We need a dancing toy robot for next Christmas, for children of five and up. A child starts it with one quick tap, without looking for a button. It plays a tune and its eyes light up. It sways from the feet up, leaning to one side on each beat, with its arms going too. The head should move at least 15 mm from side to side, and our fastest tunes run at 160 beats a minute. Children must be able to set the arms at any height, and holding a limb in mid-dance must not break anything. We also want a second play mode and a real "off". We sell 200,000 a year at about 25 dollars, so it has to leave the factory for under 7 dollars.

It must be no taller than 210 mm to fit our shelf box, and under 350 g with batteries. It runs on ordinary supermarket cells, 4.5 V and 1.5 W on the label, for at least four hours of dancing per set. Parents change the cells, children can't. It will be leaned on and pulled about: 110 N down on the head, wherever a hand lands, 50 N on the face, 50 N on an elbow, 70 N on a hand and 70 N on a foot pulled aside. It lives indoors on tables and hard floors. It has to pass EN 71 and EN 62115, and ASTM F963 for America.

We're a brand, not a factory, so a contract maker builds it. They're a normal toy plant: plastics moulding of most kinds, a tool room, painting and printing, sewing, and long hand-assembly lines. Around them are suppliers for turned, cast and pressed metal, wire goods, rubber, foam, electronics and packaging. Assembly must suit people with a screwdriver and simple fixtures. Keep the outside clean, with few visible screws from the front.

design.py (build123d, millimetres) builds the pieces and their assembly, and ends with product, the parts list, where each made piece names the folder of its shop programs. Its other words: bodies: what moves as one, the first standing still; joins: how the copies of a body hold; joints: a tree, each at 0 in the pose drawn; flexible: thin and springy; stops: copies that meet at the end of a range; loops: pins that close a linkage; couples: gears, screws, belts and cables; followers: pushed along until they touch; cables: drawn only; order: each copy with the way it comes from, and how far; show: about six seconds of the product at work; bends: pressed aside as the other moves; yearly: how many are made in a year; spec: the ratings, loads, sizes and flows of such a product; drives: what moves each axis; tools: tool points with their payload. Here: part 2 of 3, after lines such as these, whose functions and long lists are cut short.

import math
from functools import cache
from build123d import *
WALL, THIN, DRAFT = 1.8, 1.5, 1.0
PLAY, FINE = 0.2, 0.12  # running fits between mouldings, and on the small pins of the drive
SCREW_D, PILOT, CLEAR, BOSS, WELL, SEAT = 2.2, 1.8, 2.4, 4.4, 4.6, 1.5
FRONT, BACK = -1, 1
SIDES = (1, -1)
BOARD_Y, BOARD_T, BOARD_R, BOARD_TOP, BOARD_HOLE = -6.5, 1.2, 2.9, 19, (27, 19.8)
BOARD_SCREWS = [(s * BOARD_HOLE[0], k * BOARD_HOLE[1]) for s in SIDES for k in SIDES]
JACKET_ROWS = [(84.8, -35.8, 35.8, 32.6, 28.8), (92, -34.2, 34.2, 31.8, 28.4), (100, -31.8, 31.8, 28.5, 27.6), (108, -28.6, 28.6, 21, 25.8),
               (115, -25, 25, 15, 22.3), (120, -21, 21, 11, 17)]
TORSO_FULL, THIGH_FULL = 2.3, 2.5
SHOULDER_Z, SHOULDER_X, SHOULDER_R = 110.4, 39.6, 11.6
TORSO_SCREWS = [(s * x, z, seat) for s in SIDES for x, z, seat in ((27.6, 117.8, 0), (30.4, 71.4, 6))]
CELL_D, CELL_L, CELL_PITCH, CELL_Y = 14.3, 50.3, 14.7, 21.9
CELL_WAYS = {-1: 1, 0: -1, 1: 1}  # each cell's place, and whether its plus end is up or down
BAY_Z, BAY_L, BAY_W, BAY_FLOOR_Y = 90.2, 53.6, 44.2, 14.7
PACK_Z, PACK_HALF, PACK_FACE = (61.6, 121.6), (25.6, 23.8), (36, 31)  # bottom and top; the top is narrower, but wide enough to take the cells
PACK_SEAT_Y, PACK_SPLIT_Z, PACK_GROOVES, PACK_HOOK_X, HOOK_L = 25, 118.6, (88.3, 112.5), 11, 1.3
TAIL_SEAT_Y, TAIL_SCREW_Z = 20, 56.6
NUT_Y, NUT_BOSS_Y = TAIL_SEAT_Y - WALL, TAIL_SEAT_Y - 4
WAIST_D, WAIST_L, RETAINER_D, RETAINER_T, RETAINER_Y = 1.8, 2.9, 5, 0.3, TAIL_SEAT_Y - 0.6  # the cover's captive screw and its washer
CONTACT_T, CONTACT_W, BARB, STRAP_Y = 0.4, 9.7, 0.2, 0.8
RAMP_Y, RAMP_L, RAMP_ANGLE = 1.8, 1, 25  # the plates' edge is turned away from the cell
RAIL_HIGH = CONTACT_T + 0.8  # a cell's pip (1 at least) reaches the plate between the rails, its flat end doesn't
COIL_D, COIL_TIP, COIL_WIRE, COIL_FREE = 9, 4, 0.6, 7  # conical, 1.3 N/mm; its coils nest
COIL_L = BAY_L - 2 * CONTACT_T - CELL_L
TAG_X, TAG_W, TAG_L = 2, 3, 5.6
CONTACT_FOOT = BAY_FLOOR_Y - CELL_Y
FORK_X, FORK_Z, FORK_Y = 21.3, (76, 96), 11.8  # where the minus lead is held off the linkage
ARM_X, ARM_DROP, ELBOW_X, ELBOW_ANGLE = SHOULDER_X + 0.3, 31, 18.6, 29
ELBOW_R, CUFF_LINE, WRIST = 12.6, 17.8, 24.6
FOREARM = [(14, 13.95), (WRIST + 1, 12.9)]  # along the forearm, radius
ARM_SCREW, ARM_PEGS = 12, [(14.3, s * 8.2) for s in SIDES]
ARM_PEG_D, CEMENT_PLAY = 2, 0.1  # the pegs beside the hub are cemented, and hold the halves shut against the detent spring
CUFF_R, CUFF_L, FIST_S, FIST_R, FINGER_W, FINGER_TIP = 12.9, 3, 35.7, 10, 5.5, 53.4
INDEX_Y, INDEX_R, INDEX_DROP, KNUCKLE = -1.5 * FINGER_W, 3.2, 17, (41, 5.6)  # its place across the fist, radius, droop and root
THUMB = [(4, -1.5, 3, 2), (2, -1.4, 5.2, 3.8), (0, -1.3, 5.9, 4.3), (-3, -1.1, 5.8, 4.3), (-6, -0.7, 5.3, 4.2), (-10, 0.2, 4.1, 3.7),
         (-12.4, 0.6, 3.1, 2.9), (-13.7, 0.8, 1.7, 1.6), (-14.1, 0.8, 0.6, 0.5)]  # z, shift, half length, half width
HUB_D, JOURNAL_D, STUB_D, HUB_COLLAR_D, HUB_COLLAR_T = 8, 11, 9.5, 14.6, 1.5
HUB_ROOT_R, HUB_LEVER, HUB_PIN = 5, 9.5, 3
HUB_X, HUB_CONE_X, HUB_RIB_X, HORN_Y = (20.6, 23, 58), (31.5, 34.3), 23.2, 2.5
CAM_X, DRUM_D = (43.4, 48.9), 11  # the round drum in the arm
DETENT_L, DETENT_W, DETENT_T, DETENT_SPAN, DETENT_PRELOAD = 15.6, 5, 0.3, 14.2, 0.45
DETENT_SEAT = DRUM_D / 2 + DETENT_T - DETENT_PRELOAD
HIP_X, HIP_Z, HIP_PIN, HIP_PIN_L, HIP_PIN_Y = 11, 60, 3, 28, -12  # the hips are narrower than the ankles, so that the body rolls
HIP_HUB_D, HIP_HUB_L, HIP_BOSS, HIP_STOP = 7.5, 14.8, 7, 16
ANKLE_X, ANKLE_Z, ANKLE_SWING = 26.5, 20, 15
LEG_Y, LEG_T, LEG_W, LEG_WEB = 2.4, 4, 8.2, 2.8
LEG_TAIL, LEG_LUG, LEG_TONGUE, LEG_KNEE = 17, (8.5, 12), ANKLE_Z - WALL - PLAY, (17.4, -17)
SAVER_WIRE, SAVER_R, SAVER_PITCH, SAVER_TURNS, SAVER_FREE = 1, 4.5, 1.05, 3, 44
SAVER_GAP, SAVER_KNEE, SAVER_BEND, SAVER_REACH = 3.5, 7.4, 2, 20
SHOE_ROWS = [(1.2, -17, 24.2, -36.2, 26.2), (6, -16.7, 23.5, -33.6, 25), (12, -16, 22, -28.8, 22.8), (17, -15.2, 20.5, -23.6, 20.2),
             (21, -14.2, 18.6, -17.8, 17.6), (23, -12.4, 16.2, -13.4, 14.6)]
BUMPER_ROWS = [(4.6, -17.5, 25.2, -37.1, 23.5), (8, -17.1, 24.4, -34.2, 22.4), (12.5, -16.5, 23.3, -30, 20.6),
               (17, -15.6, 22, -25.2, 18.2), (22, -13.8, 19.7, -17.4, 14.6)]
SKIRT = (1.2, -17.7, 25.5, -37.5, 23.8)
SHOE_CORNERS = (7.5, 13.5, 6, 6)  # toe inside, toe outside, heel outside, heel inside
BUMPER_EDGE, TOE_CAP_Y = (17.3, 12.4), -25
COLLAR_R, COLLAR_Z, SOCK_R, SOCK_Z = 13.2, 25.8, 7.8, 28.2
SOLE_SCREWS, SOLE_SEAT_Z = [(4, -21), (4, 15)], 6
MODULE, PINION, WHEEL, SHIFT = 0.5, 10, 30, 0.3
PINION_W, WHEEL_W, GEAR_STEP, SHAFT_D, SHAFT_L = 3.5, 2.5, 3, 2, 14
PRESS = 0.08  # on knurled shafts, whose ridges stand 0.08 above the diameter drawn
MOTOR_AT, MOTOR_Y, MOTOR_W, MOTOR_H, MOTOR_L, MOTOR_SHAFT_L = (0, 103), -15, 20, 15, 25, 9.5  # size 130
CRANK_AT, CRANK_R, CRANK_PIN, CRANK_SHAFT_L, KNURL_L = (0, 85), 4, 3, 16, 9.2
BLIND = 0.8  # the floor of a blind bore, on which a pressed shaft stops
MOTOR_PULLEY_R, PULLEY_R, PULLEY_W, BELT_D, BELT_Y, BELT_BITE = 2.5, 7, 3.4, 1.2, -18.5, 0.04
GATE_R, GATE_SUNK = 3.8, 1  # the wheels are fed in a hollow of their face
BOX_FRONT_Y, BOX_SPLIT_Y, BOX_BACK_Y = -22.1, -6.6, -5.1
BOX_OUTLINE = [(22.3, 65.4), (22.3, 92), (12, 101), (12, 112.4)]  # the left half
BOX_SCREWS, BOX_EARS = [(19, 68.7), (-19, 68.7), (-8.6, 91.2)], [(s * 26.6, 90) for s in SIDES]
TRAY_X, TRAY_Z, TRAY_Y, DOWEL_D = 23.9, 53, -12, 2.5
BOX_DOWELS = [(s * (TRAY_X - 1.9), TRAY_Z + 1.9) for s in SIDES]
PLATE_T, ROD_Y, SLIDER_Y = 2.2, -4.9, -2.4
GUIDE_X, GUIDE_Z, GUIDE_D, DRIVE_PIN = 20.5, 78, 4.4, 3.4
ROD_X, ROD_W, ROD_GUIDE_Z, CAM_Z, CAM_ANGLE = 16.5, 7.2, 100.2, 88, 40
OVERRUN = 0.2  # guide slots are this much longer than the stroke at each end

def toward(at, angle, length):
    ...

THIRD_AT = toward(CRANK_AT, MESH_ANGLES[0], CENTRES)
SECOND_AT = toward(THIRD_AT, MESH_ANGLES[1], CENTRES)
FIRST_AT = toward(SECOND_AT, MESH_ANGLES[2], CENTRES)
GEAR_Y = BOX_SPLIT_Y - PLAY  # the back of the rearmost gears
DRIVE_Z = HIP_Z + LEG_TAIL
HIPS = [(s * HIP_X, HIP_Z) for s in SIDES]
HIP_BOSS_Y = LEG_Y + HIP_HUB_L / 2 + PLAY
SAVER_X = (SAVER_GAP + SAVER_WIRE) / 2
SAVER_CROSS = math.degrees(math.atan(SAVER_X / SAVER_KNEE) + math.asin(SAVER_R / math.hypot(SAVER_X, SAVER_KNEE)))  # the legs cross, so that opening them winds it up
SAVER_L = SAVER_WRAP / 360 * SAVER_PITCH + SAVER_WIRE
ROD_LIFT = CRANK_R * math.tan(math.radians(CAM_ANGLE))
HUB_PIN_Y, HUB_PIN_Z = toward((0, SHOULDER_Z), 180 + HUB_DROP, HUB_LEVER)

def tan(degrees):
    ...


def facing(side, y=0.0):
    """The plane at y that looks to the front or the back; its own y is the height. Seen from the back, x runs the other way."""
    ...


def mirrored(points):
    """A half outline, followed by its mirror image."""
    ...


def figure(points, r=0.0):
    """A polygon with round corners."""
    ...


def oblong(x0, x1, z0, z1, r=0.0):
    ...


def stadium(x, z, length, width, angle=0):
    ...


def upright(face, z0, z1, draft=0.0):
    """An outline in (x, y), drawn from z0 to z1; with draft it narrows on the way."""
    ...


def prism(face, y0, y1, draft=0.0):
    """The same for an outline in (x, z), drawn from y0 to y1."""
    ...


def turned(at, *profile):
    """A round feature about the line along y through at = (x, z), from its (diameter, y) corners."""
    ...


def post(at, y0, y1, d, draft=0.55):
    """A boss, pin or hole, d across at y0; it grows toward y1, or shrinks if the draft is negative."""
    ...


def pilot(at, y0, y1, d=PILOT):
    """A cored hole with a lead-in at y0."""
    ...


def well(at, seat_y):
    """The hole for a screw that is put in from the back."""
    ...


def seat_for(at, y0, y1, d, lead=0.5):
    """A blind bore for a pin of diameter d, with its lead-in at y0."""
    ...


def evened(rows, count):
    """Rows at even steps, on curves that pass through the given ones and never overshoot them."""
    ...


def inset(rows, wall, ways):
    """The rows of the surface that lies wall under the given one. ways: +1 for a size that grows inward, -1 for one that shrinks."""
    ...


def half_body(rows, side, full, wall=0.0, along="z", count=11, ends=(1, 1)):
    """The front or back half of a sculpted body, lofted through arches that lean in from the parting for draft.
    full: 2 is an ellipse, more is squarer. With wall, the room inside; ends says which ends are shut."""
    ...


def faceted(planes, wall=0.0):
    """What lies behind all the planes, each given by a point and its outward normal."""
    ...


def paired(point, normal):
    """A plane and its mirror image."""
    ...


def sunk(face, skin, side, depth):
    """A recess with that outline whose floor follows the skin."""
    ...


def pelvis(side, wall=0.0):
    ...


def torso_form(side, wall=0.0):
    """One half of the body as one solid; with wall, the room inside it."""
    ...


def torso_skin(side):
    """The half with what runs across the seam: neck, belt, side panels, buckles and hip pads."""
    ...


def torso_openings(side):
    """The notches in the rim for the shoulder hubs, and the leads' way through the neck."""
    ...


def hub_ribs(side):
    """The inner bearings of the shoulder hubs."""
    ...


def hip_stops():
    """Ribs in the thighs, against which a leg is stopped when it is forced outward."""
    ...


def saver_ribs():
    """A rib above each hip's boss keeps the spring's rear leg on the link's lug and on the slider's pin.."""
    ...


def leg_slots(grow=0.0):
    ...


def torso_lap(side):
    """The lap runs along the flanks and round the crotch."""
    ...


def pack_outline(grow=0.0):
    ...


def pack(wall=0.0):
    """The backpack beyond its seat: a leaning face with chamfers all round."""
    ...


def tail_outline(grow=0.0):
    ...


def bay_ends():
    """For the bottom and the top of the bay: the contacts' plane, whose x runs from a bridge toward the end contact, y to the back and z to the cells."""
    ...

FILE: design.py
def make_torso_back():
    z0, z1 = BAY_Z - BAY_L / 2, BAY_Z + BAY_L / 2
    floor, tail = BAY_FLOOR_Y - THIN, (0, TAIL_SCREW_Z)
    with BuildPart() as room:
        add(torso_form(BACK, WALL))
        add(hub_ribs(BACK), mode=Mode.SUBTRACT)
        add([post((x, z), seat or -1, 30, WELL + 2.4) for x, z, seat in TORSO_SCREWS], mode=Mode.SUBTRACT)
        add(prism(oblong(-BAY_W / 2 - 1.7, BAY_W / 2 + 1.7, z0 - 1.6, z1 + 1.5, 2), 34, floor, 0.6), mode=Mode.SUBTRACT)
        add(prism(pack_outline(1.6), 34, PACK_SEAT_Y - WALL, DRAFT), mode=Mode.SUBTRACT)
        add([prism(tail_outline(1.7), 30, NUT_Y, DRAFT), post(tail, NUT_BOSS_Y, NUT_Y + 1, 8, DRAFT)], mode=Mode.SUBTRACT)
        add([post(at, HIP_BOSS_Y, 26, HIP_BOSS) for at in HIPS], mode=Mode.SUBTRACT)  # carry the hip pins' back ends
        add([prism(oblong(x - 5.4, x + 5.4, z - 0.75, z + 0.75), 26, HIP_BOSS_Y + 0.1, 0.55) for x, z in HIPS], mode=Mode.SUBTRACT)  # gussets that keep the hip springs on
        add(saver_ribs(), mode=Mode.SUBTRACT)
    with BuildPart() as p:
        add(torso_skin(BACK))
        add([prism(oblong(s * 26.4, s * 33, 88, 89), 12, 40) - Pos(0, -0.8, 0) * half_body(JACKET_ROWS, BACK, TORSO_FULL, count=9) for s in SIDES], mode=Mode.SUBTRACT)
        add(prism(pack_outline(0.35), 12, PACK_SEAT_Y, 1.5))  # the plinth under the backpack
        add(prism(pack_outline(0.4), 40, PACK_SEAT_Y, 0.6), mode=Mode.SUBTRACT)
        add(pack() & prism(oblong(-30, 30, PACK_SPLIT_Z + 0.1, 130), PACK_SEAT_Y, 40, 1.5))  # its fixed cap
        add(prism(tail_outline(0.45), 34, TAIL_SEAT_Y, DRAFT) & prism(oblong(-30, 30, 40, PACK_Z[0] + 0.3), 34, TAIL_SEAT_Y, DRAFT), mode=Mode.SUBTRACT)
        add(room.part, mode=Mode.SUBTRACT)
        add(torso_lap(BACK), mode=Mode.SUBTRACT)
        add([*torso_openings(BACK), *leg_slots(), *[well((x, z), seat) for x, z, seat in TORSO_SCREWS]], mode=Mode.SUBTRACT)
        add([post((x, z), seat, -1, BOSS + 2 * PLAY) for x, z, seat in TORSO_SCREWS if seat], mode=Mode.SUBTRACT)
        add([prism(oblong(s * (HUB_RIB_X - 1), s * (HUB_RIB_X + 1.6), SHOULDER_Z - 7, SHOULDER_Z + 5.9), -0.5, HORN_Y + PLAY, 0.55) for s in SIDES], mode=Mode.SUBTRACT)
        add([seat_for(at, HIP_BOSS_Y, HIP_PIN_Y + HIP_PIN_L + 0.5, HIP_PIN + 0.04, 0.8) for at in HIPS], mode=Mode.SUBTRACT)
        add(hip_stops())
        # the bay, with cradles and polarity signs for the cells and rails for the contacts
        add(prism(oblong(-BAY_W / 2 - 0.1, BAY_W / 2 + 0.1, z0 - 0.1, z1 + 0.1), PACK_SEAT_Y + 0.1, BAY_FLOOR_Y, 0.55), mode=Mode.SUBTRACT)
        add([prism(oblong(s * CELL_PITCH / 2 - 2.2, s * CELL_PITCH / 2 + 2.2, z0 + 6, z1 - 6), BAY_FLOOR_Y, BAY_FLOOR_Y + 2.6, 32) for s in SIDES])
        for end in bay_ends():
            add([end.location * rail for rail in contact_rails()])
            add([end.location * tag_slot(), end.location * ramp_relief()], mode=Mode.SUBTRACT)
        with BuildSketch(facing(BACK, BAY_FLOOR_Y)):
            for k, plus in CELL_WAYS.items():
                with Locations(*[(k * CELL_PITCH, BAY_Z + way * 17) for way in SIDES]):
                    Rectangle(6, 1.2)
                with Locations((k * CELL_PITCH, BAY_Z + plus * 17)):
                    Rectangle(1.2, 6)
        extrude(amount=-0.3, mode=Mode.SUBTRACT)
        add(hook_pockets(), mode=Mode.SUBTRACT)
        add([prism(oblong(FORK_X + s * 0.8, FORK_X + s * 2.1, z, z + 3), floor + 0.1, FORK_Y - 2, DRAFT) for s in SIDES for z in FORK_Z])
        with BuildSketch(facing(FRONT, NUT_Y)):  # the pocket of an ISO 4032 M2.5 nut
            with Locations(tail):
                RegularPolygon(2.48, 6, major_radius=False)
        extrude(amount=3, mode=Mode.SUBTRACT)
        add([post(tail, NUT_Y - 1, TAIL_SEAT_Y + 1, 2.8, 0), post(tail, RETAINER_Y, TAIL_SEAT_Y + 1, RETAINER_D + 0.4, 10)], mode=Mode.SUBTRACT)
    return p.part


def hook_pockets(grow=0.0):
    """Cored from inside the body, under the backpack's cap: they take the cover's hooks.."""
    return [prism(oblong(s * PACK_HOOK_X - 3.6 - grow, s * PACK_HOOK_X + 3.6 + grow, PACK_SPLIT_Z - 0.3 - grow, PACK_SPLIT_Z + HOOK_L + 0.4 + grow), 12, PACK_SEAT_Y + 1.3 + grow, 0.5) for s in SIDES]


def contact_rails():
    """In a plane of bay_ends: a rail at each side of each plate, with a ramp for the cell and a lip behind which the plate's foot slides."""
    y0, edge = CONTACT_FOOT - 0.2, CONTACT_W / 2 + 0.03
    side_view = figure([(y0, -0.3), (y0, RAIL_HIGH + 0.04), (STRAP_Y - 1.8, RAIL_HIGH - 0.03), (STRAP_Y - 0.2, 0.3), (STRAP_Y - 0.2, -0.3)])
    rails = []
    for k in CELL_WAYS:
        for s in SIDES:
            x = k * CELL_PITCH + s * edge
            plan = figure([(x, y0), (x + s * 1.4, y0), (x + s * 1.3, STRAP_Y), (x + s * 0.1, STRAP_Y)])
            rails.append(Solid.extrude(Plane.YZ.offset(x - s) * side_view, (s * 3, 0, 0)) & upright(plan, -1, 2))
            rails.append(prism(oblong(x - s * 0.9, x + s * 0.5, CONTACT_T + 0.1, RAIL_HIGH - 0.05), y0, y0 + 3))
    return rails


def ramp_relief():
    """The chamfer on the bay's rim, in which the plates' turned edge lies."""
    rim = PACK_SEAT_Y - CELL_Y
    return Solid.extrude(Plane.YZ.offset(-20) * figure([(RAMP_Y - 0.3, 0), (rim, -0.65), (rim + 0.05, -0.65), (rim + 0.05, 0)]), (40, 0, 0))


def tag_slot():
    x = CELL_PITCH + TAG_X
    return prism(oblong(x - TAG_W / 2 - 0.3, x + TAG_W / 2 + 0.3, 0, 1), BAY_FLOOR_Y - CELL_Y - THIN - 0.5, BAY_FLOOR_Y - CELL_Y + 0.01)


def make_battery_cover():
    tail = (0, TAIL_SCREW_Z)
    below = lambda wall: prism(oblong(-40, 40, 40, PACK_SPLIT_Z - 0.1 - wall), PACK_SEAT_Y - 2, 45, 1.5)
    with BuildPart() as room:
        add(pack(THIN) & below(THIN - 0.2))
        # ribs keep the cells down
        add([prism(oblong(-26, 26, z - 0.6, z + 0.6), 38, CELL_Y + CELL_D / 2 + 0.3, 0.5) for z in (BAY_Z - 14, BAY_Z + 10)], mode=Mode.SUBTRACT)
    with BuildPart() as p:
        add(pack() & below(0))
        add([prism(oblong(-30, 30, z - 0.35, z + 0.35), PACK_SEAT_Y + 2, 40) - Pos(0, -0.5, 0) * pack() for z in PACK_GROOVES], mode=Mode.SUBTRACT)
        add([sunk(stadium(s * x, 83.3, 6.6, 2.6, 90 + s * 30), pack(), BACK, 0.55) for s in SIDES for x in (4, 10.4)], mode=Mode.SUBTRACT)
        add(Pos(0, 0.4, 0) * pelvis(BACK) & prism(tail_outline(), TAIL_SEAT_Y, 34, DRAFT) & tail_limit())
        add(Pos(0, 1.1, 0) * pelvis(BACK) & prism(figure(mirrored([(3, 53.9), (3.9, 54.8), (4.3, PACK_Z[0] + 1)])), TAIL_SEAT_Y + 0.5, 34, DRAFT) & tail_limit())  # the pad round the screw
        add(room.part, mode=Mode.SUBTRACT)
        add([prism(oblong(s * 4.6, s * 11, 58.2, PACK_Z[0] - 1.2), TAIL_SEAT_Y - 1, TAIL_SEAT_Y + 2.4, DRAFT) for s in SIDES], mode=Mode.SUBTRACT)
        add([prism(oblong(s * PACK_HOOK_X - 3.2, s * PACK_HOOK_X + 3.2, PACK_SPLIT_Z - 1, PACK_SPLIT_Z + HOOK_L), PACK_SEAT_Y, PACK_SEAT_Y + 1.15) for s in SIDES])
        add(turned(tail, (2.8, TAIL_SEAT_Y - 1), (2.8, TAIL_SEAT_Y + SEAT), (5.4, TAIL_SEAT_Y + SEAT), (5.7, 30)), mode=Mode.SUBTRACT)
    return p.part


def tail_limit():
    """Under the backpack's seat the tail stays clear of the bay's wall."""
    return prism(oblong(-30, 30, 40, PACK_Z[0] - 0.15), PACK_SEAT_Y, 10, DRAFT) + prism(oblong(-30, 30, 40, 70), PACK_SEAT_Y, 40)


# ================================================================ arms
FOREARM_PLANE = Plane((ELBOW_X, 0, 0), x_dir=toward((0, 0), ELBOW_ANGLE - 90, 1), z_dir=(0, 0, 1))  # x runs to the hand, y to the outside


def peg(at, *profile):
    """A round feature about the upright line through at = (x, y), from its (diameter, z) corners."""
    return Rot(-90, 0, 0) * turned(at, *[(d, -z) for d, z in profile])


def spindle(*profile):
    """A body of revolution about x, from its (x, radius) corners."""
    return Rot(-90, 0, 0) * Solid.revolve(figure([(profile[0][0], 0), *profile, (profile[-1][0], 0)]), 360, Axis.X)


@cache
def arm_form(half, wall=0.0):
    """The upper (half = 1) or lower (-1) half of the left arm; with wall, the room inside it."""
    r, seam = ELBOW_R - wall, Rot(-90 * half, 0, 0)
    with BuildSketch() as profile:
        with BuildLine():
            RadiusArc((-r, 0), (0, r), r)
            skin = ThreePointArc((0, r), *[(s, radius - wall) for s, radius in FOREARM])
            Polyline(skin @ 1, (FOREARM[-1][0], 0), (-r, 0))
        make_face()
    with BuildPart() as p:
        add(FOREARM_PLANE.location * seam * Solid.revolve(profile.face(), 360, Axis.X))
        add(seam * Solid.make_cylinder(SHOULDER_R - wall, ELBOW_X + 1, Plane((-1, 0, 0), x_dir=(0, 1, 0), z_dir=(1, 0, 0))))
        split(bisect_by=Plane((wall, 0, 0), z_dir=(1, 0, -half * tan(DRAFT))))
        split(bisect_by=Plane(FOREARM_PLANE.from_local_coords((WRIST - wall, 0)), z_dir=-FOREARM_PLANE.x_dir - Vector(0, 0, half * tan(DRAFT))))
        split(bisect_by=Plane((0, 0, -0.5 * half * bool(wall)), z_dir=(0, 0, half)))
    return p.solid()


def wrist_key(grow=0.0):
    """The hand's eight-sided neck, which the forearm traps and keeps from turning."""
    with BuildSketch(Plane.YZ) as s:
        RegularPolygon(8.4 + grow, 8)
    return s.sketch.face()


def arm_screw_place():
    return tuple(FOREARM_PLANE.from_local_coords((ARM_SCREW, 0)))[:2]


def arm_half(half):
    """One half of the left arm. Ribs carry the hub; in the lower half the detent spring lies in a pocket, on two ledges."""
    (cam0, cam1), end = [x - ARM_X for x in CAM_X], HUB_X[2] - ARM_X
    screw, at_wrist = arm_screw_place(), FOREARM_PLANE.location
    with BuildPart() as room:
        add(arm_form(half, WALL))
        add([upright(oblong(x - 0.05, x + 1.75, -13, 13), 14 * half, -half, 0.7) for x in (cam1 + 0.1, end - 2.2)], mode=Mode.SUBTRACT)
        add(peg(screw, (BOSS if half > 0 else WELL + 2.4, -half), (BOSS + 0.35 if half > 0 else WELL + 2.75, 16 * half)), mode=Mode.SUBTRACT)
        add([peg(at, (4.1, -half), (4.36, 12 * half)) for at in ARM_PEGS], mode=Mode.SUBTRACT)
    with BuildPart() as p:
        add(arm_form(half))
        under = Pos(0, 0, -0.35 * half) * arm_form(half)
        chevron = figure([(9.5, -3.4), (6.2, 0), (9.5, 3.4), (8.5, 3.4), (5.2, 0), (8.5, -3.4)])
        add(at_wrist * upright(chevron, 2 * half, 20 * half) - under, mode=Mode.SUBTRACT)
        notch = figure([(CUFF_LINE - 0.9, 14.4), (CUFF_LINE, 13.45), (CUFF_LINE + 0.9, 14.4)])  # the line round the forearm
        add(at_wrist * Rot(-90 * half, 0, 0) * Solid.revolve(notch, 360, Axis.X), mode=Mode.SUBTRACT)
        add(upright(oblong(3.6, 4.2, -7, 7), 2 * half, 20 * half) - under, mode=Mode.SUBTRACT)
        add(room.part, mode=Mode.SUBTRACT)
        bore = spindle((-1, JOURNAL_D / 2 + 0.08), (cam0, JOURNAL_D / 2 + 0.08), (cam0 + 1, STUB_D / 2 + 0.08), (end + 0.3, STUB_D / 2 + 0.08))
        add([bore, at_wrist * Solid.extrude(Pos(WRIST - 3, 0, 0) * wrist_key(0.1), (4, 0, 0))], mode=Mode.SUBTRACT)
        if half > 0:
            add([peg(at, (ARM_PEG_D, 0), (ARM_PEG_D - 0.04, -2.6), (ARM_PEG_D - 0.6, -3)) for at in ARM_PEGS])
            add(peg(screw, (2.6, -0.1), (PILOT + 0.05, 0.3), (PILOT - 0.15, 9.5)), mode=Mode.SUBTRACT)
        else:
            span, stop, rim = DETENT_SPAN / 2, DETENT_L / 2 + 0.1, DETENT_SEAT - 2.4
            ledge = [(span - 0.15, 12), (span, DETENT_SEAT), (stop, DETENT_SEAT), (stop + 0.4, rim), (12, rim), (12, 12)]
            fence = [(span - 0.15, 12), (span + 0.1, rim), (12, rim), (12, 12)]
            for outline, x0, x1 in ((ledge, cam0, cam1 + 1), (fence, 1, cam0)):
                add([Solid.extrude(Plane.YZ.offset(x0) * figure([(s * y, -z) for y, z in outline]), (x1 - x0, 0, 0)) & arm_form(half, WALL / 2) for s in SIDES])
            add([peg(at, (ARM_PEG_D + 0.6, 0.1), (ARM_PEG_D + CEMENT_PLAY, -0.3), (ARM_PEG_D + CEMENT_PLAY - 0.06, -4)) for at in ARM_PEGS], mode=Mode.SUBTRACT)
            add(peg(screw, (CLEAR, 1), (CLEAR, -SEAT), (WELL, -SEAT), (WELL + 0.3, -16)), mode=Mode.SUBTRACT)
    return p.part


def right_hand_of(piece):
    with BuildPart() as p:
        add(piece)
        mirror(about=Plane.YZ, mode=Mode.REPLACE)
    return p.part


@cache
def make_left_arm_top():
    return arm_half(1)


@cache
def make_left_arm_bottom():
    return arm_half(-1)


def make_right_arm_top():
    return right_hand_of(make_left_arm_top())


def make_right_arm_bottom():
    return right_hand_of(make_left_arm_bottom())


def drafted(x0, x1):
    """A slab between those x, whose faces lean in above and below z = 0."""
    lean = 20 * tan(DRAFT)
    return prism(figure([(x0, 0), (x0 + lean, -20), (x1 - lean, -20), (x1, 0), (x1 - lean, 20), (x0 + lean, 20)]), -70, 70)


def capsule(start, end, r, joints=()):
    """A finger: round at both ends, with a fine groove at each joint."""
    length = (Vector(end) - Vector(start)).length
    with BuildSketch() as s:
        SlotCenterPoint((length / 2, 0), (length, 0), 2 * r)
        split(bisect_by=Plane.XZ, keep=Keep.BOTTOM)
        for x in joints:
            with Locations((x, r + 0.35)):
                Circle(0.6, mode=Mode.SUBTRACT)
    way = (Vector(end) - Vector(start)).normalized()
    return Plane(start, x_dir=way, z_dir=(0, 1, 0)).location * Solid.revolve(s.face(), 360, Axis.X)


def curled_finger():
    """A curled finger: a round-rimmed disc about y."""
    with BuildSketch() as s:
        SlotCenterToCenter(2 * FIST_R - FINGER_W - 0.5, FINGER_W + 0.5)
        split(bisect_by=Plane.YZ)
    return Rot(0, 180, 0) * Solid.revolve(s.face(), 360, Axis.Y)


def hand_core(grow=0.0):
    """The hollow that is cored from the wrist, in two steps.."""
    start = WRIST - WALL - 2
    with BuildPart() as p:
        for end, at, size in ((FIST_S + 2.6, (0, 0), (12.6, 9.6)), (FIST_S + 6, (1, -0.6), (8.8, 7))):
            with BuildSketch(Plane.YZ.offset(start)):
                with Locations(at):
                    RectangleRounded(size[0] + 2 * grow, size[1] + 2 * grow, 3.3 + grow)
            extrude(amount=end + grow - start, taper=0.6)
    return p.solid()


@cache
def make_left_hand():
    """A pointing fist on its cuff, along x from the elbow; y is the outside."""
    cuff0, cuff1, key0 = WRIST + 0.1, WRIST + CUFF_L, WRIST - WALL - 0.3
    across = lambda y0, y1: Rot(0, 0, 90) * drafted(y0, y1)
    tip = (FINGER_TIP, INDEX_Y, KNUCKLE[1] - (FINGER_TIP - KNUCKLE[0]) * tan(INDEX_DROP))
    with BuildPart() as p:
        add(spindle((cuff0 - 1, CUFF_R + 0.1), (cuff1 - 0.9, CUFF_R - 0.3), (cuff1 - 0.6, CUFF_R - 1.3), (cuff1 + 0.4, 5)) & drafted(cuff0, cuff1 + 2))
        add(Solid.extrude(Pos(key0 - 0.2, 0, 0) * wrist_key(), (WALL + 1, 0, 0)))
        add(spindle((key0 - 2, 10), (key0 + 1, 10)) & drafted(key0 - 1.4, key0 + 0.1))  # the flange inside the forearm
        with BuildSketch(Plane.XZ):  # the palm
            Polygon((cuff0 + 0.5, -6.4), (FIST_S + 4.4, -6.4), (FIST_S + 5.2, 5.6), (FIST_S + 4.6, 8.2), (FIST_S - 3, 9.4), (cuff0 + 0.5, 7.2), align=None)
        palm = extrude(amount=2 * FINGER_W - 0.5, both=True, mode=Mode.PRIVATE)
        add(palm.fillet(2.6, [e for e in palm.edges() if e.bounding_box().max.X > cuff1]) & across(0.55 - 2 * FINGER_W, 2 * FINGER_W - 0.55))
        for k in (-0.5, 0.5, 1.5):  # three curled fingers and their knuckles; no grooves at their joints
            add(Pos(FIST_S, k * FINGER_W, -0.8) * curled_finger() & across(-FINGER_W - 0.2, 2 * FINGER_W + 0.2))
            add(Pos(KNUCKLE[0] - 1.1, k * FINGER_W - 0.1, KNUCKLE[1] + 1) * Rot(0, 70, 0) * Solid.make_sphere(2.7))
        add(capsule((KNUCKLE[0], INDEX_Y, KNUCKLE[1]), tip, INDEX_R, joints=(4.6, 8.6)))
        edge = INDEX_Y + INDEX_R  # a web under the index finger
        web = Solid.extrude(Plane.YZ.offset(FIST_S) * figure([(edge - 0.6, -0.8), (edge + 0.5, -0.8), (edge + 0.05, 7), (edge - 1, 7)]), (FIST_R - 1, 0, 0))
        add(web & faceted([(tip, (tan(INDEX_DROP), 0, 1))]))
        for z, s, a, b in THUMB:
            with BuildSketch(Plane.XY.offset(z)):
                with Locations((FIST_S + s, INDEX_Y + 0.7)):
                    Ellipse(a, b)
        loft()
        add(hand_core(), mode=Mode.SUBTRACT)
    return p.part


def make_right_hand():
    with BuildPart() as p:
        add(make_left_hand())
        mirror(about=Plane.XZ, mode=Mode.REPLACE)
    return p.part


def make_shoulder_hub():
    """Along x from the robot's middle: crank pin, lever, a shaft with a collar inside the torso and one inside the arm, and the round drum that the arm's spring grips."""
    (lever0, lever1, end), (cone0, cone1), (cam0, cam1) = HUB_X, HUB_CONE_X, CAM_X
    r, journal, collar_r, stub, tip = HUB_D / 2, JOURNAL_D / 2, HUB_COLLAR_D / 2, STUB_D / 2, HUB_PIN / 2 + 0.5
    inner, outer = SHOULDER_X - WALL - PLAY, cam0 - HUB_COLLAR_T
    with BuildPart() as p:
        add(spindle((lever0, r), (cone0, r), (cone1, journal), (inner - HUB_COLLAR_T - 0.4, journal), (inner - HUB_COLLAR_T, collar_r), (inner - 0.1, collar_r), (inner, journal),
                    (outer, journal), (outer + 0.1, collar_r), (cam0 - 0.1, collar_r), (cam0, journal - 0.1), (cam0 + 1, stub), (end - 0.5, stub), (end, stub - 0.5)))
        with BuildSketch(Plane.YZ.offset(lever0)):
            with BuildLine():
                Polyline((0, HUB_ROOT_R), (-HUB_LEVER, tip), (0.2 - HUB_LEVER - tip, 1), (-HUB_LEVER - tip, 0), (0.2 - HUB_LEVER - tip, -1), (-HUB_LEVER, -tip), (0, -HUB_ROOT_R))
                RadiusArc((0, -HUB_ROOT_R), (0, HUB_ROOT_R), -HUB_ROOT_R)
            make_face()
        extrude(amount=lever1 - lever0)
        add(Pos(0, -HUB_LEVER, 0) * spindle((ROD_X + 1.4, HUB_PIN / 2 - 0.3), (ROD_X + 1.7, HUB_PIN / 2), (lever0 + 1, HUB_PIN / 2)))
        with BuildSketch(Plane.YZ.offset(cam0 - 0.3)):
            Circle(DRUM_D / 2)
        extrude(amount=cam1 - cam0 + 0.3)
        add(spindle((lever1, 1.4), (cone0, 1.5), (cone1 + 1, 2.7), (end, 2.95)), mode=Mode.SUBTRACT)  # cored from the end
    return p.part


def make_detent_spring():
    with BuildPart() as p:
        with BuildSketch():
            RectangleRounded(DETENT_W, DETENT_L, 0.5)
        extrude(amount=DETENT_T)
    return p.part


# ================================================================ legs and feet
def make_leg_link():
    """About the hip, in the plane z = 0; x is the outside, y is up. Turned over, it serves the other side.
    A long hub, and a tongue that reaches down to the sole, keep the body from pitching."""
    ax, ay, w, lug = ANKLE_X - HIP_X, ANKLE_Z - HIP_Z, LEG_W / 2, SAVER_GAP / 2
    tongue, eye = [toward((ax, ay), angle, LEG_TONGUE) for angle in (-82, -98)], [toward((0, 0), angle, 5.6) for angle in (225, 140, 35)]
    with BuildSketch() as outline:
        with BuildLine():
            Polyline((ax + w, ay + 12), (ax + w, ay), tongue[0])
            RadiusArc(*tongue, LEG_TONGUE)
            Polyline(tongue[1], (ax - w, ay), (ax - w, ay + 10))
            Spline((ax - w, ay + 10), (9.6, -22), (5.2, -13.4), eye[0], tangents=[(0, 1), (-1, 0.9)])
            RadiusArc(eye[0], eye[1], 5.6)
            Polyline(eye[1], (-lug - 0.6, LEG_LUG[1] + 0.4), (lug + 0.6, LEG_LUG[1] + 0.4), eye[2])
            Spline(eye[2], (12.6, -7.6), LEG_KNEE, (ax + w, ay + 12), tangents=[(0.65, -0.76), (0, -1)])
        make_face()
    pockets = [[(ax - 2.7, ay + 5), (ax - 1, ay + 5), (ax - 1.2, ay + 11), (12.6, -21), (8.6, -11.6), (4.6, -6), (3, -7.6), (6.6, -12.6), (11, -21.4), (ax - 2.7, ay + 11)],
               [(ax + 0.8, ay + 5), (ax + 2.6, ay + 5), (ax + 2.5, ay + 14), (16, -17.4), (11.4, -8.6), (6.6, -2.4), (5.6, -4), (10, -10.8), (14.2, -20.4), (ax + 0.6, ay + 11)]]
    with BuildPart() as p:
        extrude(outline.face(), LEG_T / 2, both=True)
        for s in SIDES:
            add([upright(figure(corners), s * LEG_T / 2, s * LEG_WEB / 2) for corners in pockets], mode=Mode.SUBTRACT)
            top = s * HIP_HUB_L / 2
            add(peg((0, 0), (HIP_HUB_D + 0.1, s), (HIP_HUB_D - 0.04, top - s * 0.4), (HIP_HUB_D - 0.8, top)))
            add(upright(oblong(-lug - 0.03, lug + 0.03, *LEG_LUG), s * LEG_T / 2, top, 0.55))
        add([Pos(0, 0, -HIP_HUB_L / 2) * shaft_bore(HIP_PIN + FINE, HIP_HUB_L), Pos(ax, ay, -LEG_T / 2) * shaft_bore(SHAFT_D + FINE, LEG_T, 0.5)], mode=Mode.SUBTRACT)
    return p.part

def make_hip_spring():
    """About the hip, with its coil drawn as a ring. Its legs straddle the link's lug and the slider's pin, and open when the leg is forced."""
    r, corner = SAVER_WIRE / 2, SAVER_BEND * tan(SAVER_CROSS / 2)
    knee, root = toward((SAVER_X, SAVER_KNEE), 270 - SAVER_CROSS, corner), toward((0, 0), 180 - SAVER_CROSS, SAVER_R)
    with BuildPart() as leg:
        with BuildLine() as path:
            straight = Line((SAVER_X, SAVER_REACH), (SAVER_X, SAVER_KNEE + corner))
            TangentArc(straight @ 1, knee, tangent=(0, -1))
            Line(knee, root)
        with BuildSketch(Plane((SAVER_X, SAVER_REACH, 0), z_dir=(0, -1, 0))):
            Circle(r - 0.005)
        sweep(path=path.line)
    with BuildPart() as p:
        with BuildSketch():
            Circle(SAVER_R + r)
            Circle(SAVER_R - r, mode=Mode.SUBTRACT)
        extrude(amount=SAVER_L)
        add([Pos(0, 0, r) * leg.solid(), Pos(0, 0, SAVER_L - r) * Rot(0, 180, 0) * leg.solid()])
    return p.part


def sole_outline(row, wall=0.0):
    z, x0, x1, y0, y1 = row
    with BuildSketch(Plane.XY.offset(z)) as s:
        Polygon((x0, y0), (x1, y0), (x1, y1), (x0, y1), align=None)
        for (x, y), r in zip(((x0, y0), (x1, y0), (x1, y1), (x0, y1)), SHOE_CORNERS):
            fillet(s.vertices().sort_by_distance((x, y, 0))[0], r - wall)
    return s.sketch.face()


@cache
def shoe(rows, wall=0.0):
    """A loft of round-cornered outlines from the sole up; with wall, the room inside it."""
    rows = evened(inset(rows, wall, (1, -1, 1, -1)), 7)
    body = Solid.make_loft([sole_outline(row, wall).outer_wire() for row in rows])
    return body.split(Plane.XY.offset(rows[-1][0] - wall), Keep.BOTTOM) if wall else body


def ankle_ribs():
    return [(s * (LEG_T / 2 + 0.12), s * (LEG_T / 2 + 1.85)) for s in SIDES]


@cache
def make_left_foot():
    """About the point on the floor under the ankle; x is the outside."""
    x, z = BUMPER_EDGE
    with BuildPart() as room:
        add(shoe(tuple(SHOE_ROWS), WALL))
        add([peg((0.7, 0), (2 * COLLAR_R - 2.8, 19), (2 * COLLAR_R - 3.6, COLLAR_Z - WALL)), peg((0, 0), (2 * SOCK_R - 3, 20), (2 * SOCK_R - 3.4, SOCK_Z - WALL))])
        add([peg(at, (BOSS, SOLE_SEAT_Z), (BOSS + 0.36, 24)) for at in SOLE_SCREWS], mode=Mode.SUBTRACT)
        add([upright(oblong(-7.2, 7.2, y0, y1), SOCK_Z, ANKLE_Z - 2, 0.55) for y0, y1 in ankle_ribs()], mode=Mode.SUBTRACT)  # the pin's saddles
    with BuildPart() as p:
        add(shoe(tuple(SHOE_ROWS)))
        bumper = shoe(tuple(BUMPER_ROWS)) + Solid.extrude_taper(sole_outline(SKIRT), (0, 0, BUMPER_ROWS[0][0] - SKIRT[0]), 2)
        instep = upright(oblong(-30, 0, TOE_CAP_Y, 40), 0, 14, -4)
        add(bumper - prism(figure([(-30, z), (x - 0.8, z), (x + 0.6, 30), (-30, 30)], 4.5), -50, 40) - instep)
        with BuildSketch(Plane.YZ.offset(1.6)):  # the tongue
            with BuildLine():
                curve = ThreePointArc((-26.4, 13.6), (-19.2, 21), (-11, 24.4))
                Polyline(curve @ 1, (-11, 13.6), curve @ 0)
            make_face()
        add(extrude(amount=9, both=True, mode=Mode.PRIVATE) & upright(oblong(-7.4, 10.6, -40, 0), 12, 26, 18))
        add([peg((0.7, 0), (2 * COLLAR_R + 1.4, 19.5), (2 * COLLAR_R, COLLAR_Z - 0.4), (2 * COLLAR_R - 0.9, COLLAR_Z)), peg((0, 0), (2 * SOCK_R + 0.2, 25), (2 * SOCK_R, SOCK_Z))])
        add(room.part, mode=Mode.SUBTRACT)
        reach = LEG_W / 2 / math.cos(math.radians(ANKLE_SWING)) + (SOCK_Z - ANKLE_Z) * tan(ANKLE_SWING)  # the slot's ends stop the ankle
        add(upright(oblong(-reach, reach, -(LEG_T + PLAY) / 2, (LEG_T + PLAY) / 2), 24, 30), mode=Mode.SUBTRACT)
        add(prism(stadium(0, ANKLE_Z - 2, 4 + SHAFT_D + 0.1, SHAFT_D + 0.1, 90), -4.2, 4.2), mode=Mode.SUBTRACT)
        add([peg(at, (2.6, SOLE_SEAT_Z - 0.1), (PILOT + 0.05, SOLE_SEAT_Z + 0.3), (PILOT - 0.15, top)) for at, top in zip(SOLE_SCREWS, (15.5, 15.5))], mode=Mode.SUBTRACT)
    return p.part


@cache
def make_left_sole():
    rim = inset(SHOE_ROWS, WALL, (1, -1, 1, -1))
    edge = [v + way * gap for v, way, gap in zip(rim[0][1:], (1, -1, 1, -1), (0.3, 0.35, 0.6, 0.4))]
    with BuildPart() as p:
        extrude(sole_outline((0, *edge), WALL), WALL)
        add([peg(at, (WELL + 3, 1), (WELL + 2.7, SOLE_SEAT_Z)) for at in SOLE_SCREWS])
        for s in SIDES:  # posts that carry the ankle pin, with a lip against its end
            y0 = LEG_T / 2 + 2.1
            add(upright(oblong(-3.4, 3.4, s * (y0 - 0.15), s * (y0 + 3.6)), 1, ANKLE_Z + 1.2, 0.5))
            add(upright(oblong(-4, 4, s * 3, s * 6.15), ANKLE_Z - SHAFT_D / 2 - 0.03, 25), mode=Mode.SUBTRACT)
            add(upright(oblong(-2.1, 2.1, s * (y0 + 1), s * (y0 + 2.4)), 0, 12, 0.5), mode=Mode.SUBTRACT)
            cheek = [((LEG_T + PLAY) / 2, 1), ((LEG_T + PLAY) / 2, WALL + 2.6), (LEG_T / 2 + 1, WALL + 3.6), (y0 + 0.1, WALL + 3.6), (y0 + 0.2, 1)]  # guides the link's tongue
            add(Solid.extrude(Plane.YZ.offset(-7.5) * figure([(s * y, z) for y, z in cheek]), (15, 0, 0)))
        add([peg(at, (WELL + 0.2, -0.1), (WELL, SOLE_SEAT_Z - SEAT), (CLEAR, SOLE_SEAT_Z - SEAT), (CLEAR, 7)) for at in SOLE_SCREWS], mode=Mode.SUBTRACT)
    return p.part


def make_right_foot():
    return right_hand_of(make_left_foot())


def make_right_sole():
    return right_hand_of(make_left_sole())


# ================================================================ drive, all
def gear_outline(teeth, shift):
    """Involute teeth of 20 degrees with backlash; one tooth lies on x."""
    pitch_r, pressure = MODULE * teeth / 2, math.radians(20)
    base_r, tip_r, root_r = pitch_r * math.cos(pressure), pitch_r + MODULE * (0.95 + shift), pitch_r - MODULE * (1.25 - shift)
    involute = lambda a: math.tan(a) - a
    thick = MODULE * (math.pi / 2 + 2 * shift * math.tan(pressure)) - 0.06
    half = lambda r: math.degrees(thick / (2 * pitch_r) + involute(pressure) - involute(math.acos(min(base_r / r, 1))))
    at = lambda r, angle: toward((0, 0), angle, r)
    start_r = max(base_r, root_r)
    flank = (start_r, (start_r + tip_r) / 2, tip_r)
    with BuildSketch() as s:
        with BuildLine():
            for a in (k * 360 / teeth for k in range(teeth)):
                for way in SIDES:
                    ThreePointArc(*[at(r, a + way * half(r)) for r in flank])
                    if root_r < base_r:
                        Line(at(root_r, a + way * half(base_r)), at(base_r, a + way * half(base_r)))
                Line(at(tip_r, a - half(tip_r)), at(tip_r, a + half(tip_r)))
                Line(at(root_r, a + half(start_r)), at(root_r, a + 360 / teeth - half(start_r)))
        make_face()
    return s.face()


def shaft_bore(d, length, lead=0.3, blind=False):
    """A bore along z with a lead-in at each open end."""
    end = [(d, length)] if blind else [(d, length - lead), (d + 2 * lead, length)]
    return peg((0, 0), (d + 2 * lead, 0), (d, lead), *end)


def gate_hollow(face, way):
    """A ring sunk into a wheel's face at that height, so that the gate's stub stays clear of what the wheel runs against."""
    floor = face + way * GATE_SUNK
    return peg((0, 0), (2 * GATE_R + 3.4, face), (2 * GATE_R + 3, floor)) - peg((0, 0), (2 * GATE_R - 3.4, face), (2 * GATE_R - 3, floor))


def sheave(r, z0):
    """A pulley for the round belt; r is the radius to the belt's middle."""
    floor, rim, mid = 2 * r - BELT_D, 2 * r + 0.6, z0 + PULLEY_W / 2
    return peg((0, 0), (rim, z0), (rim, mid - 0.85), (floor, mid - 0.35), (floor, mid + 0.35), (rim, mid + 0.85), (rim, z0 + PULLEY_W))


def make_motor_pulley():
    """It is pressed on until the shaft meets the floor of its bore."""
    deep = BELT_Y + PULLEY_W / 2 - (MOTOR_Y - MOTOR_SHAFT_L)
    with BuildPart() as p:
        add(sheave(MOTOR_PULLEY_R, 0))
        add(peg((0, 0), (4, PULLEY_W), (3.85, deep + BLIND)))
        add(shaft_bore(SHAFT_D - PRESS, deep, blind=True), mode=Mode.SUBTRACT)
    return p.part


def make_pulley_pinion():
    high = PINION_W + 0.5
    with BuildPart() as p:
        extrude(gear_outline(PINION, SHIFT), high)
        add(sheave(PULLEY_R, high))
        with BuildSketch(Plane.XY.offset(high + PULLEY_W)):
            Circle(PULLEY_R - 2)
            Circle(2.4, mode=Mode.SUBTRACT)
        extrude(amount=-1.6, mode=Mode.SUBTRACT)
        add(shaft_bore(SHAFT_D + FINE, high + PULLEY_W), mode=Mode.SUBTRACT)
    return p.part


def make_compound_gear():
    with BuildPart() as p:
        extrude(gear_outline(PINION, SHIFT), PINION_W)
        extrude(Pos(0, 0, PINION_W) * gear_outline(WHEEL, -SHIFT), WHEEL_W, dir=(0, 0, 1))
        add([shaft_bore(SHAFT_D + FINE, PINION_W + WHEEL_W), gate_hollow(PINION_W + WHEEL_W, -1)], mode=Mode.SUBTRACT)
    return p.part


def make_output_gear():
    with BuildPart() as p:
        extrude(gear_outline(WHEEL, -SHIFT), GEAR_STEP)
        with BuildSketch(Plane.XY.offset(GEAR_STEP)):
            Circle(1.95)
        extrude(amount=GEAR_STEP)
        add([shaft_bore(SHAFT_D - PRESS, 2 * GEAR_STEP), gate_hollow(0, 1)], mode=Mode.SUBTRACT)
    return p.part


def make_crank():
    """z = 0 is the disc's back; the pin stands on it, and the hub runs in the gearbox's wall. The shaft is pressed to the floor of the bore, and the output gear up to the hub."""
    high = ROD_Y + PLATE_T - GEAR_Y
    with BuildPart() as p:
        add(peg((0, 0), (2 * CRANK_R + 4.2, 0), (2 * CRANK_R + 4.2, PLATE_T), (5, PLATE_T), (5, high - 0.3), (4.4, high)))
        add(peg((0, CRANK_R), (CRANK_PIN, 0), (CRANK_PIN, -PLATE_T), (CRANK_PIN - 0.6, -PLATE_T - 0.3)))
        add(Pos(0, 0, high) * Rot(180, 0, 0) * shaft_bore(SHAFT_D - PRESS, high - BLIND, blind=True), mode=Mode.SUBTRACT)
    return p.part


def make_crank_shaft():
    with BuildPart() as p:
        Cylinder(SHAFT_D / 2, CRANK_SHAFT_L, align=(Align.CENTER, Align.CENTER, Align.MIN))
        chamfer(p.edges().filter_by(GeomType.CIRCLE), 0.25)
    return p.part


def make_slider():
    """About the crank's axis, in the robot's directions; y = 0 is its front. It runs on two posts in its forked ends."""
    guide, drive, rod, run = GUIDE_Z - CRANK_AT[1], DRIVE_Z - CRANK_AT[1], CAM_Z - CRANK_AT[1], 2 * (CRANK_R + OVERRUN)
    end, top = GUIDE_X + CRANK_R + 1.5, HIP_BOSS_Y + 1.4 - SLIDER_Y
    with BuildPart() as p:
        with BuildSketch(facing(BACK)):
            add(figure(mirrored([(end, guide - 4.1), (end, guide + 4.1), (end - 2, guide + 6), (end - 2, rod + 7), (ROD_X + 1, rod + 7), (ROD_X - 4, CRANK_R + 3.6)]), 0.8))
            SlotCenterToCenter(run, CRANK_PIN + FINE, rotation=90, mode=Mode.SUBTRACT)
            for s in SIDES:
                with Locations((s * (GUIDE_X + run / 2), guide)):
                    SlotCenterToCenter(2 * run, GUIDE_D + FINE, mode=Mode.SUBTRACT)
                with Locations((s * ROD_X, rod)):
                    SlotCenterToCenter(run / math.cos(math.radians(CAM_ANGLE)), CRANK_PIN + FINE, rotation=s * CAM_ANGLE, mode=Mode.SUBTRACT)
        extrude(amount=PLATE_T)
        add([turned((s * HIP_X, drive), (DRIVE_PIN + 1, PLATE_T), (DRIVE_PIN + 0.1, PLATE_T + 0.5), (DRIVE_PIN - 0.1, top - 1), (DRIVE_PIN - 1.4, top)) for s in SIDES])
    return p.part


def make_arm_rod():
    """About its cam pin; y = 0 is the front of its plate, and its head stands forward of that. Both edges of its head are notched, so that it serves either shoulder; a funnel leads the hub's pin in from the back."""
    head, jaw, front = HUB_PIN_Z - CAM_Z, HUB_PIN / 2 + 0.02, HUB_PIN_Y - 1.6 - ROD_Y
    notch = [(front - 1, jaw + 0.07), (0, jaw), (PLATE_T, jaw + 2)]
    with BuildPart() as p:
        add(prism(oblong(-ROD_W / 2, ROD_W / 2, -3.2, head + jaw + 3, 0.8), 0, PLATE_T))
        add(prism(oblong(-ROD_W / 2, ROD_W / 2, head - jaw - 2.2, head + jaw + 2.2, 0.8), 0, front, 0.6))
        add(turned((0, 0), (CRANK_PIN, PLATE_T), (CRANK_PIN, 2 * PLATE_T), (CRANK_PIN - 0.6, 2 * PLATE_T + 0.3)))
        with BuildSketch(facing(BACK)):
            with Locations((0, ROD_GUIDE_Z - CAM_Z)):
                SlotCenterToCenter(2 * (ROD_LIFT + OVERRUN), GUIDE_D + FINE, rotation=90)
        extrude(amount=PLATE_T, mode=Mode.SUBTRACT)
        section = figure([(y, head + z) for y, z in notch] + [(y, head - z) for y, z in reversed(notch)])
        add([Solid.extrude(Plane.YZ.offset(s * 0.9) * section, (s * ROD_W, 0, 0)) for s in SIDES], mode=Mode.SUBTRACT)
    return p.part


def motor_section(grow=0.0):
    with BuildSketch() as s:
        Circle(MOTOR_W / 2 + grow)
        Rectangle(MOTOR_W + 10, MOTOR_H + 2 * grow, mode=Mode.INTERSECT)
    return s.face()


def box_outline(wall=0.0):
    with BuildSketch() as s:
        add(figure(mirrored(BOX_OUTLINE), 3))
        if wall:
            offset(amount=-wall)
    return s.face()


def bearing(at, y0, y1):
    """A blind bore for a gear shaft, with its lead-in at y0."""
    floor = SHAFT_D + (0.14 if at == CRANK_AT else 0.02)  # only the crank's shaft turns
    mouth = floor + max(0.06, 2 * tan(0.55) * abs(y1 - y0))
    return turned(at, (mouth + 0.7, y0), (mouth, y0 + math.copysign(0.35, y1 - y0)), (floor, y1))


SHAFT_Y = {FIRST_AT: -8.9, SECOND_AT: -6.6, THIRD_AT: -4.2}  # the back end of each idle shaft


def make_gearbox_front():
    floor, roof = BOX_FRONT_Y + THIN, [((0, BOX_FRONT_Y, 108.3), (0, -1, 1)), *paired((21, BOX_FRONT_Y, 0), (1, -1, 0))]
    gear_front = {FIRST_AT: BELT_Y - PULLEY_W / 2, SECOND_AT: GEAR_Y - GEAR_STEP - PINION_W - WHEEL_W, THIRD_AT: GEAR_Y - PINION_W - WHEEL_W, CRANK_AT: GEAR_Y - 2 * GEAR_STEP}
    shaft_front = {**{at: y - SHAFT_L for at, y in SHAFT_Y.items()}, CRANK_AT: ROD_Y + PLATE_T - BLIND - CRANK_SHAFT_L}
    with BuildPart() as room:
        add(prism(box_outline(THIN), BOX_SPLIT_Y, floor, DRAFT) & faceted(roof, THIN))
        add([post(at, y - PLAY, floor - 1, 4.4 if at == CRANK_AT else 4) for at, y in gear_front.items()] + [post(at, BOX_SPLIT_Y, floor - 1, BOSS) for at in BOX_SCREWS], mode=Mode.SUBTRACT)
        add([prism(oblong(s * 6.4, s * 7.8, MOTOR_AT[1] + 1, 113), floor - 1, MOTOR_Y, DRAFT) for s in SIDES], mode=Mode.SUBTRACT)  # the motor bears on these
    with BuildPart() as p:
        add(prism(box_outline(), BOX_SPLIT_Y, BOX_FRONT_Y, DRAFT) & faceted(roof))
        add(post(FIRST_AT, shaft_front[FIRST_AT] - 1.2, floor, 4.6, 2))
        add(room.part, mode=Mode.SUBTRACT)
        add([bearing(at, y - PLAY, shaft_front[at] - 0.1) for at, y in gear_front.items()] + [pilot(at, BOX_SPLIT_Y, floor + 3) for at in BOX_SCREWS], mode=Mode.SUBTRACT)
        add(post(MOTOR_AT, floor + 0.1, BOX_FRONT_Y - 1, 5, 0), mode=Mode.SUBTRACT)
    return p.part


GUIDES = [(s * GUIDE_X, GUIDE_Z) for s in SIDES]
ROD_GUIDES = [(s * ROD_X, ROD_GUIDE_Z) for s in SIDES]
STRUT_AT = (0, TAIL_SCREW_Z)
SLIDER_SCREW_Y, ROD_SCREW_Y = SLIDER_Y + PLATE_T + PLAY, ROD_Y + PLATE_T + PLAY


def make_gearbox_back():
    """The plate on which the drive is built up: the motor's pocket, the guides of slider and rods, a ribbed tray with the hip pins' seats, and a strut behind the cover's nut."""
    motor, tail_y, box_z, slide_y = Pos(*MOTOR_AT), MOTOR_Y + MOTOR_L + 0.1, BOX_OUTLINE[0][1] - 0.15, SLIDER_Y - PLAY
    plate = figure(mirrored([(TRAY_X, TRAY_Z), (TRAY_X, 83), (29.4, 85.4), (29.4, 94.6), (22.3, 97), (22.3, 103), (12, 103), (12, 112.4)]), 1.6)
    with BuildPart() as p:
        add(prism(plate, BOX_SPLIT_Y, BOX_BACK_Y))
        rim = prism(plate, BOX_SPLIT_Y, BOX_SPLIT_Y - 2) - prism(box_outline(-0.15), BOX_SPLIT_Y, BOX_SPLIT_Y - 2)
        add(rim & prism(oblong(-30, 30, box_z - 1, 84), 0, -10))
        add(prism(oblong(-TRAY_X, TRAY_X, TRAY_Z, box_z, 1.6), BOX_SPLIT_Y, TRAY_Y, DRAFT))
        bays = [(0.7 - HIP_X, HIP_X - 0.7), *[(s * (HIP_X + 0.7), s * (TRAY_X - THIN)) for s in SIDES]]
        add([prism(oblong(x0, x1, TRAY_Z + THIN, box_z - THIN - 0.7, 0.6), TRAY_Y, BOX_SPLIT_Y, DRAFT) for x0, x1 in bays], mode=Mode.SUBTRACT)
        add([post(at, HIP_PIN_Y - THIN, BOX_SPLIT_Y, HIP_BOSS) for at in HIPS])
        add([turned(at, (3.6, BOX_SPLIT_Y), (3.5, TRAY_Y), (DOWEL_D, TRAY_Y), (DOWEL_D, TRAY_Y - 2.5), (DOWEL_D - 1, TRAY_Y - 3)) for at in BOX_DOWELS])
        add(prism(motor * motor_section(1.8), BOX_BACK_Y, tail_y + THIN, 0.6))
        add([post(at, y, BOX_SPLIT_Y, 4.4) for at, y in ((FIRST_AT, GEAR_Y - 2 * GEAR_STEP + PLAY), (SECOND_AT, GEAR_Y - GEAR_STEP + PLAY))])
        add(post(THIRD_AT, SHAFT_Y[THIRD_AT] + 1.2, BOX_BACK_Y, 4))
        add([turned(at, (6, BOX_BACK_Y), (5.9, slide_y), (GUIDE_D, slide_y), (GUIDE_D, SLIDER_SCREW_Y - 0.3), (GUIDE_D - 0.6, SLIDER_SCREW_Y)) for at in GUIDES])
        add([turned(at, (4.1, BOX_SPLIT_Y - 0.8), (4.1, BOX_BACK_Y - 0.5), (GUIDE_D, BOX_BACK_Y), (GUIDE_D, ROD_SCREW_Y - 0.3), (GUIDE_D - 0.6, ROD_SCREW_Y)) for at in ROD_GUIDES])
        add([prism(oblong(x, x + s * 1.2, CAM_Z - 5, CAM_Z + 6), BOX_BACK_Y, slide_y) for at in ROD_GUIDES for s in SIDES for x in [at[0] + s * (ROD_W / 2 + 0.08)]])
        for s, (x, z) in zip(SIDES, BOX_EARS):  # ribs run up the edges, under the slider, and round the ears
            lands = [(21.9, TRAY_Z + 1.5), (23.7, TRAY_Z + 1.5), (23.7, z - 4.2), (28.6, z - 4.2), (28.6, z - 2.6), (23.7, z - 2.6), (23.7, z + 2.6), (28.6, z + 2.6), (28.6, z + 4.2),
                     (21, z + 4.2), (21, GUIDE_Z), (21.9, GUIDE_Z - 4)]
            add(prism(figure([(s * u, v) for u, v in lands]), BOX_BACK_Y, slide_y, DRAFT))
        add(post(STRUT_AT, BOX_SPLIT_Y, NUT_BOSS_Y - PLAY, 6.2, -0.55))
        add(post(STRUT_AT, NUT_BOSS_Y, BOX_SPLIT_Y, 3, 0.55), mode=Mode.SUBTRACT)
        add([seat_for(at, BOX_BACK_Y, HIP_PIN_Y, HIP_PIN) for at in HIPS], mode=Mode.SUBTRACT)
        add([prism(motor * motor_section(0.24), BOX_SPLIT_Y, tail_y, 0.55), prism(motor * motor_section(0.8), BOX_SPLIT_Y, BOX_SPLIT_Y + 0.7, 45)], mode=Mode.SUBTRACT)
        add([post(MOTOR_AT, tail_y - 0.1, 14, 10.2, 0), prism(oblong(-6, 6, MOTOR_AT[1], 114), 14, tail_y - 1, DRAFT)], mode=Mode.SUBTRACT)  # one opening for its tail, terminals and plug
        add([post(CRANK_AT, -8, -4, 5 + FINE, 0), *[post(at, -8, -4, CLEAR, 0) for at in BOX_SCREWS + BOX_EARS]], mode=Mode.SUBTRACT)
        add([bearing(at, y, SHAFT_Y[at] + 0.1) for at, y in ((FIRST_AT, GEAR_Y - 2 * GEAR_STEP + PLAY), (SECOND_AT, GEAR_Y - GEAR_STEP + PLAY), (THIRD_AT, BOX_SPLIT_Y))], mode=Mode.SUBTRACT)
        add([pilot(at, y, depth) for places, y, depth in ((GUIDES, SLIDER_SCREW_Y, -5.1), (ROD_GUIDES, ROD_SCREW_Y, -8)) for at in places], mode=Mode.SUBTRACT)
    return p.part


# ================================================================ sheet pieces and the board, all
def bent_strip(thickness, radius, angle, before, after):
    """The section of a strip along x that bends up at x = 0."""
    with BuildSketch() as s:
        with BuildLine():
            Line((-before, 0), (0, 0))
            outer = JernArc((0, 0), (1, 0), radius + thickness, angle)
            Line((-before, thickness), (0, thickness))
            inner = JernArc((0, thickness), (1, 0), radius, angle)
            tips = [PolarLine(arc @ 1, after, angle) @ 1 for arc in (outer, inner)]
            Line(*tips)
            Line((-before, 0), (-before, thickness))
        make_face()
    return s.face()


def contact_ramp(half):
    """The plate's upper edge, turned away from the cell."""
    return Pos(0, RAMP_Y, CONTACT_T) * Rot(0, 0, 90) * Rot(180, 0, 0) * prism(bent_strip(CONTACT_T, CONTACT_T, RAMP_ANGLE, 0.5, RAMP_L), -half, half)


def barbed_edge(x):
    """The side of a contact's plate, from below; its barb digs into the bay's rail."""
    return [(x + out, CONTACT_FOOT + y) for out, y in ((-0.3, 0), (0, 0.5), (0, 1), (BARB, 2.1), (0, 2.3))]


def bridge_outline(top):
    """Two plates and the strap that joins them."""
    outer, inner = (CELL_PITCH + CONTACT_W) / 2, (CELL_PITCH - CONTACT_W) / 2
    return mirrored([(inner, STRAP_Y), (inner, CONTACT_FOOT + 0.5), (inner + 0.3, CONTACT_FOOT), *barbed_edge(outer), (outer, top)])


def end_outline(top):
    """One plate and its solder tag."""
    tag = [(TAG_X + s * TAG_W / 2, CONTACT_FOOT - y) for s, y in ((-1, 0), (-1, TAG_L), (1, TAG_L), (1, 0))]
    return mirrored([*barbed_edge(CONTACT_W / 2), (CONTACT_W / 2, top)]) + tag


def make_bridge_contact():
    with BuildPart() as p:
        with BuildSketch():
            add(figure(bridge_outline(RAMP_Y)))
        extrude(amount=CONTACT_T)
        add(contact_ramp((CELL_PITCH + CONTACT_W) / 2))
    return p.part


def make_end_contact():
    with BuildPart() as p:
        with BuildSketch():
            add(figure(end_outline(RAMP_Y)))
            with Locations((TAG_X, CONTACT_FOOT - TAG_L + TAG_W / 2)):
                Circle(0.5, mode=Mode.SUBTRACT)
        extrude(amount=CONTACT_T)
        add(contact_ramp(CONTACT_W / 2))
    return p.part


def board_outline():
    """Its upper edge is cut down between the screws, under the key."""
    x, z, r = *BOARD_HOLE, BOARD_R
    with BuildSketch() as s:
        Polygon(*mirrored([(x + r, -z - r), (x + r, z + r), (x - r, z + r), (x - r, BOARD_TOP)]), align=None)
        fillet([v for v in s.vertices() if abs(v.X) > x], r)
        fillet([v for v in s.vertices() if abs(abs(v.X) - x + r) < 0.01], 1)
    return s.face()


def make_board():
    with BuildPart() as p:
        with BuildSketch():
            add(board_outline())
            with Locations(*BOARD_SCREWS):
                Circle(CLEAR / 2, mode=Mode.SUBTRACT)
        extrude(amount=BOARD_T)
    return p.part


# ================================================================ bought pieces
def screw(d, length, head, washer=0.0):
    """A pan-head screw with a cross recess; head = (diameter, height)."""
    tip = [(0.4, -length), (d, 0.8 * d - length)] if d == SCREW_D else [(d - 0.6, -length), (d, 0.3 - length)]
    collar_ = [(washer, 0), (washer, 0.5), (head[0], 0.5)] if washer else [(head[0], 0)]
    with BuildPart() as p:
        add(peg((0, 0), *tip, (d, 0), *collar_, (head[0], 0.55 * head[1]), (0.66 * head[0], head[1])))
        with BuildSketch(Plane.XY.offset(head[1])):
            Rectangle(2.2, 0.5)
            Rectangle(0.5, 2.2)
        extrude(amount=-1, mode=Mode.SUBTRACT)
    return p.part


def make_screw():
    return screw(SCREW_D, 6.5, (4.2, 1.83))


def make_washer_screw():
    return screw(SCREW_D, 4.5, (4, 1.7), washer=6.6)


def make_cover_screw():
    """A captive screw: its shank is waisted under the head, and the retaining washer rides there."""
    with BuildPart() as p:
        add(screw(2.5, 6, (5, 2.1)))
        with BuildSketch():
            Circle(2)
            Circle(WAIST_D / 2, mode=Mode.SUBTRACT)
        extrude(amount=-WAIST_L, mode=Mode.SUBTRACT)
    return p.part


def make_retaining_washer():
    with BuildPart() as p:
        with BuildSketch():
            Circle(RETAINER_D / 2)
            Circle(WAIST_D / 2 + 0.05, mode=Mode.SUBTRACT)
        extrude(amount=RETAINER_T)
    return p.part


def make_cell_spring():
    """Drawn as a hollow cone of its fitted length."""
    with BuildPart() as p:
        add(peg((0, 0), (COIL_D, 0), (COIL_D, COIL_WIRE / 2), (COIL_TIP, COIL_L)))
        add(peg((0, 0), (COIL_D - 2 * COIL_WIRE, 0), (COIL_TIP - 2 * COIL_WIRE, COIL_L - COIL_WIRE / 2), (COIL_TIP - 2 * COIL_WIRE, COIL_L)), mode=Mode.SUBTRACT)
    return p.part


def make_nut():
    with BuildPart() as p:
        with BuildSketch():
            RegularPolygon(2.5, 6, major_radius=False)
            Circle(1.25, mode=Mode.SUBTRACT)
        extrude(amount=2)
    return p.part


def dowel(d, length):
    with BuildPart() as p:
        Cylinder(d / 2, length, align=(Align.CENTER, Align.CENTER, Align.MIN))
        chamfer(p.edges().filter_by(GeomType.CIRCLE), d / 10)
    return p.part


def make_gear_shaft():
    return dowel(SHAFT_D, SHAFT_L)


def make_ankle_pin():
    return dowel(SHAFT_D, 12)
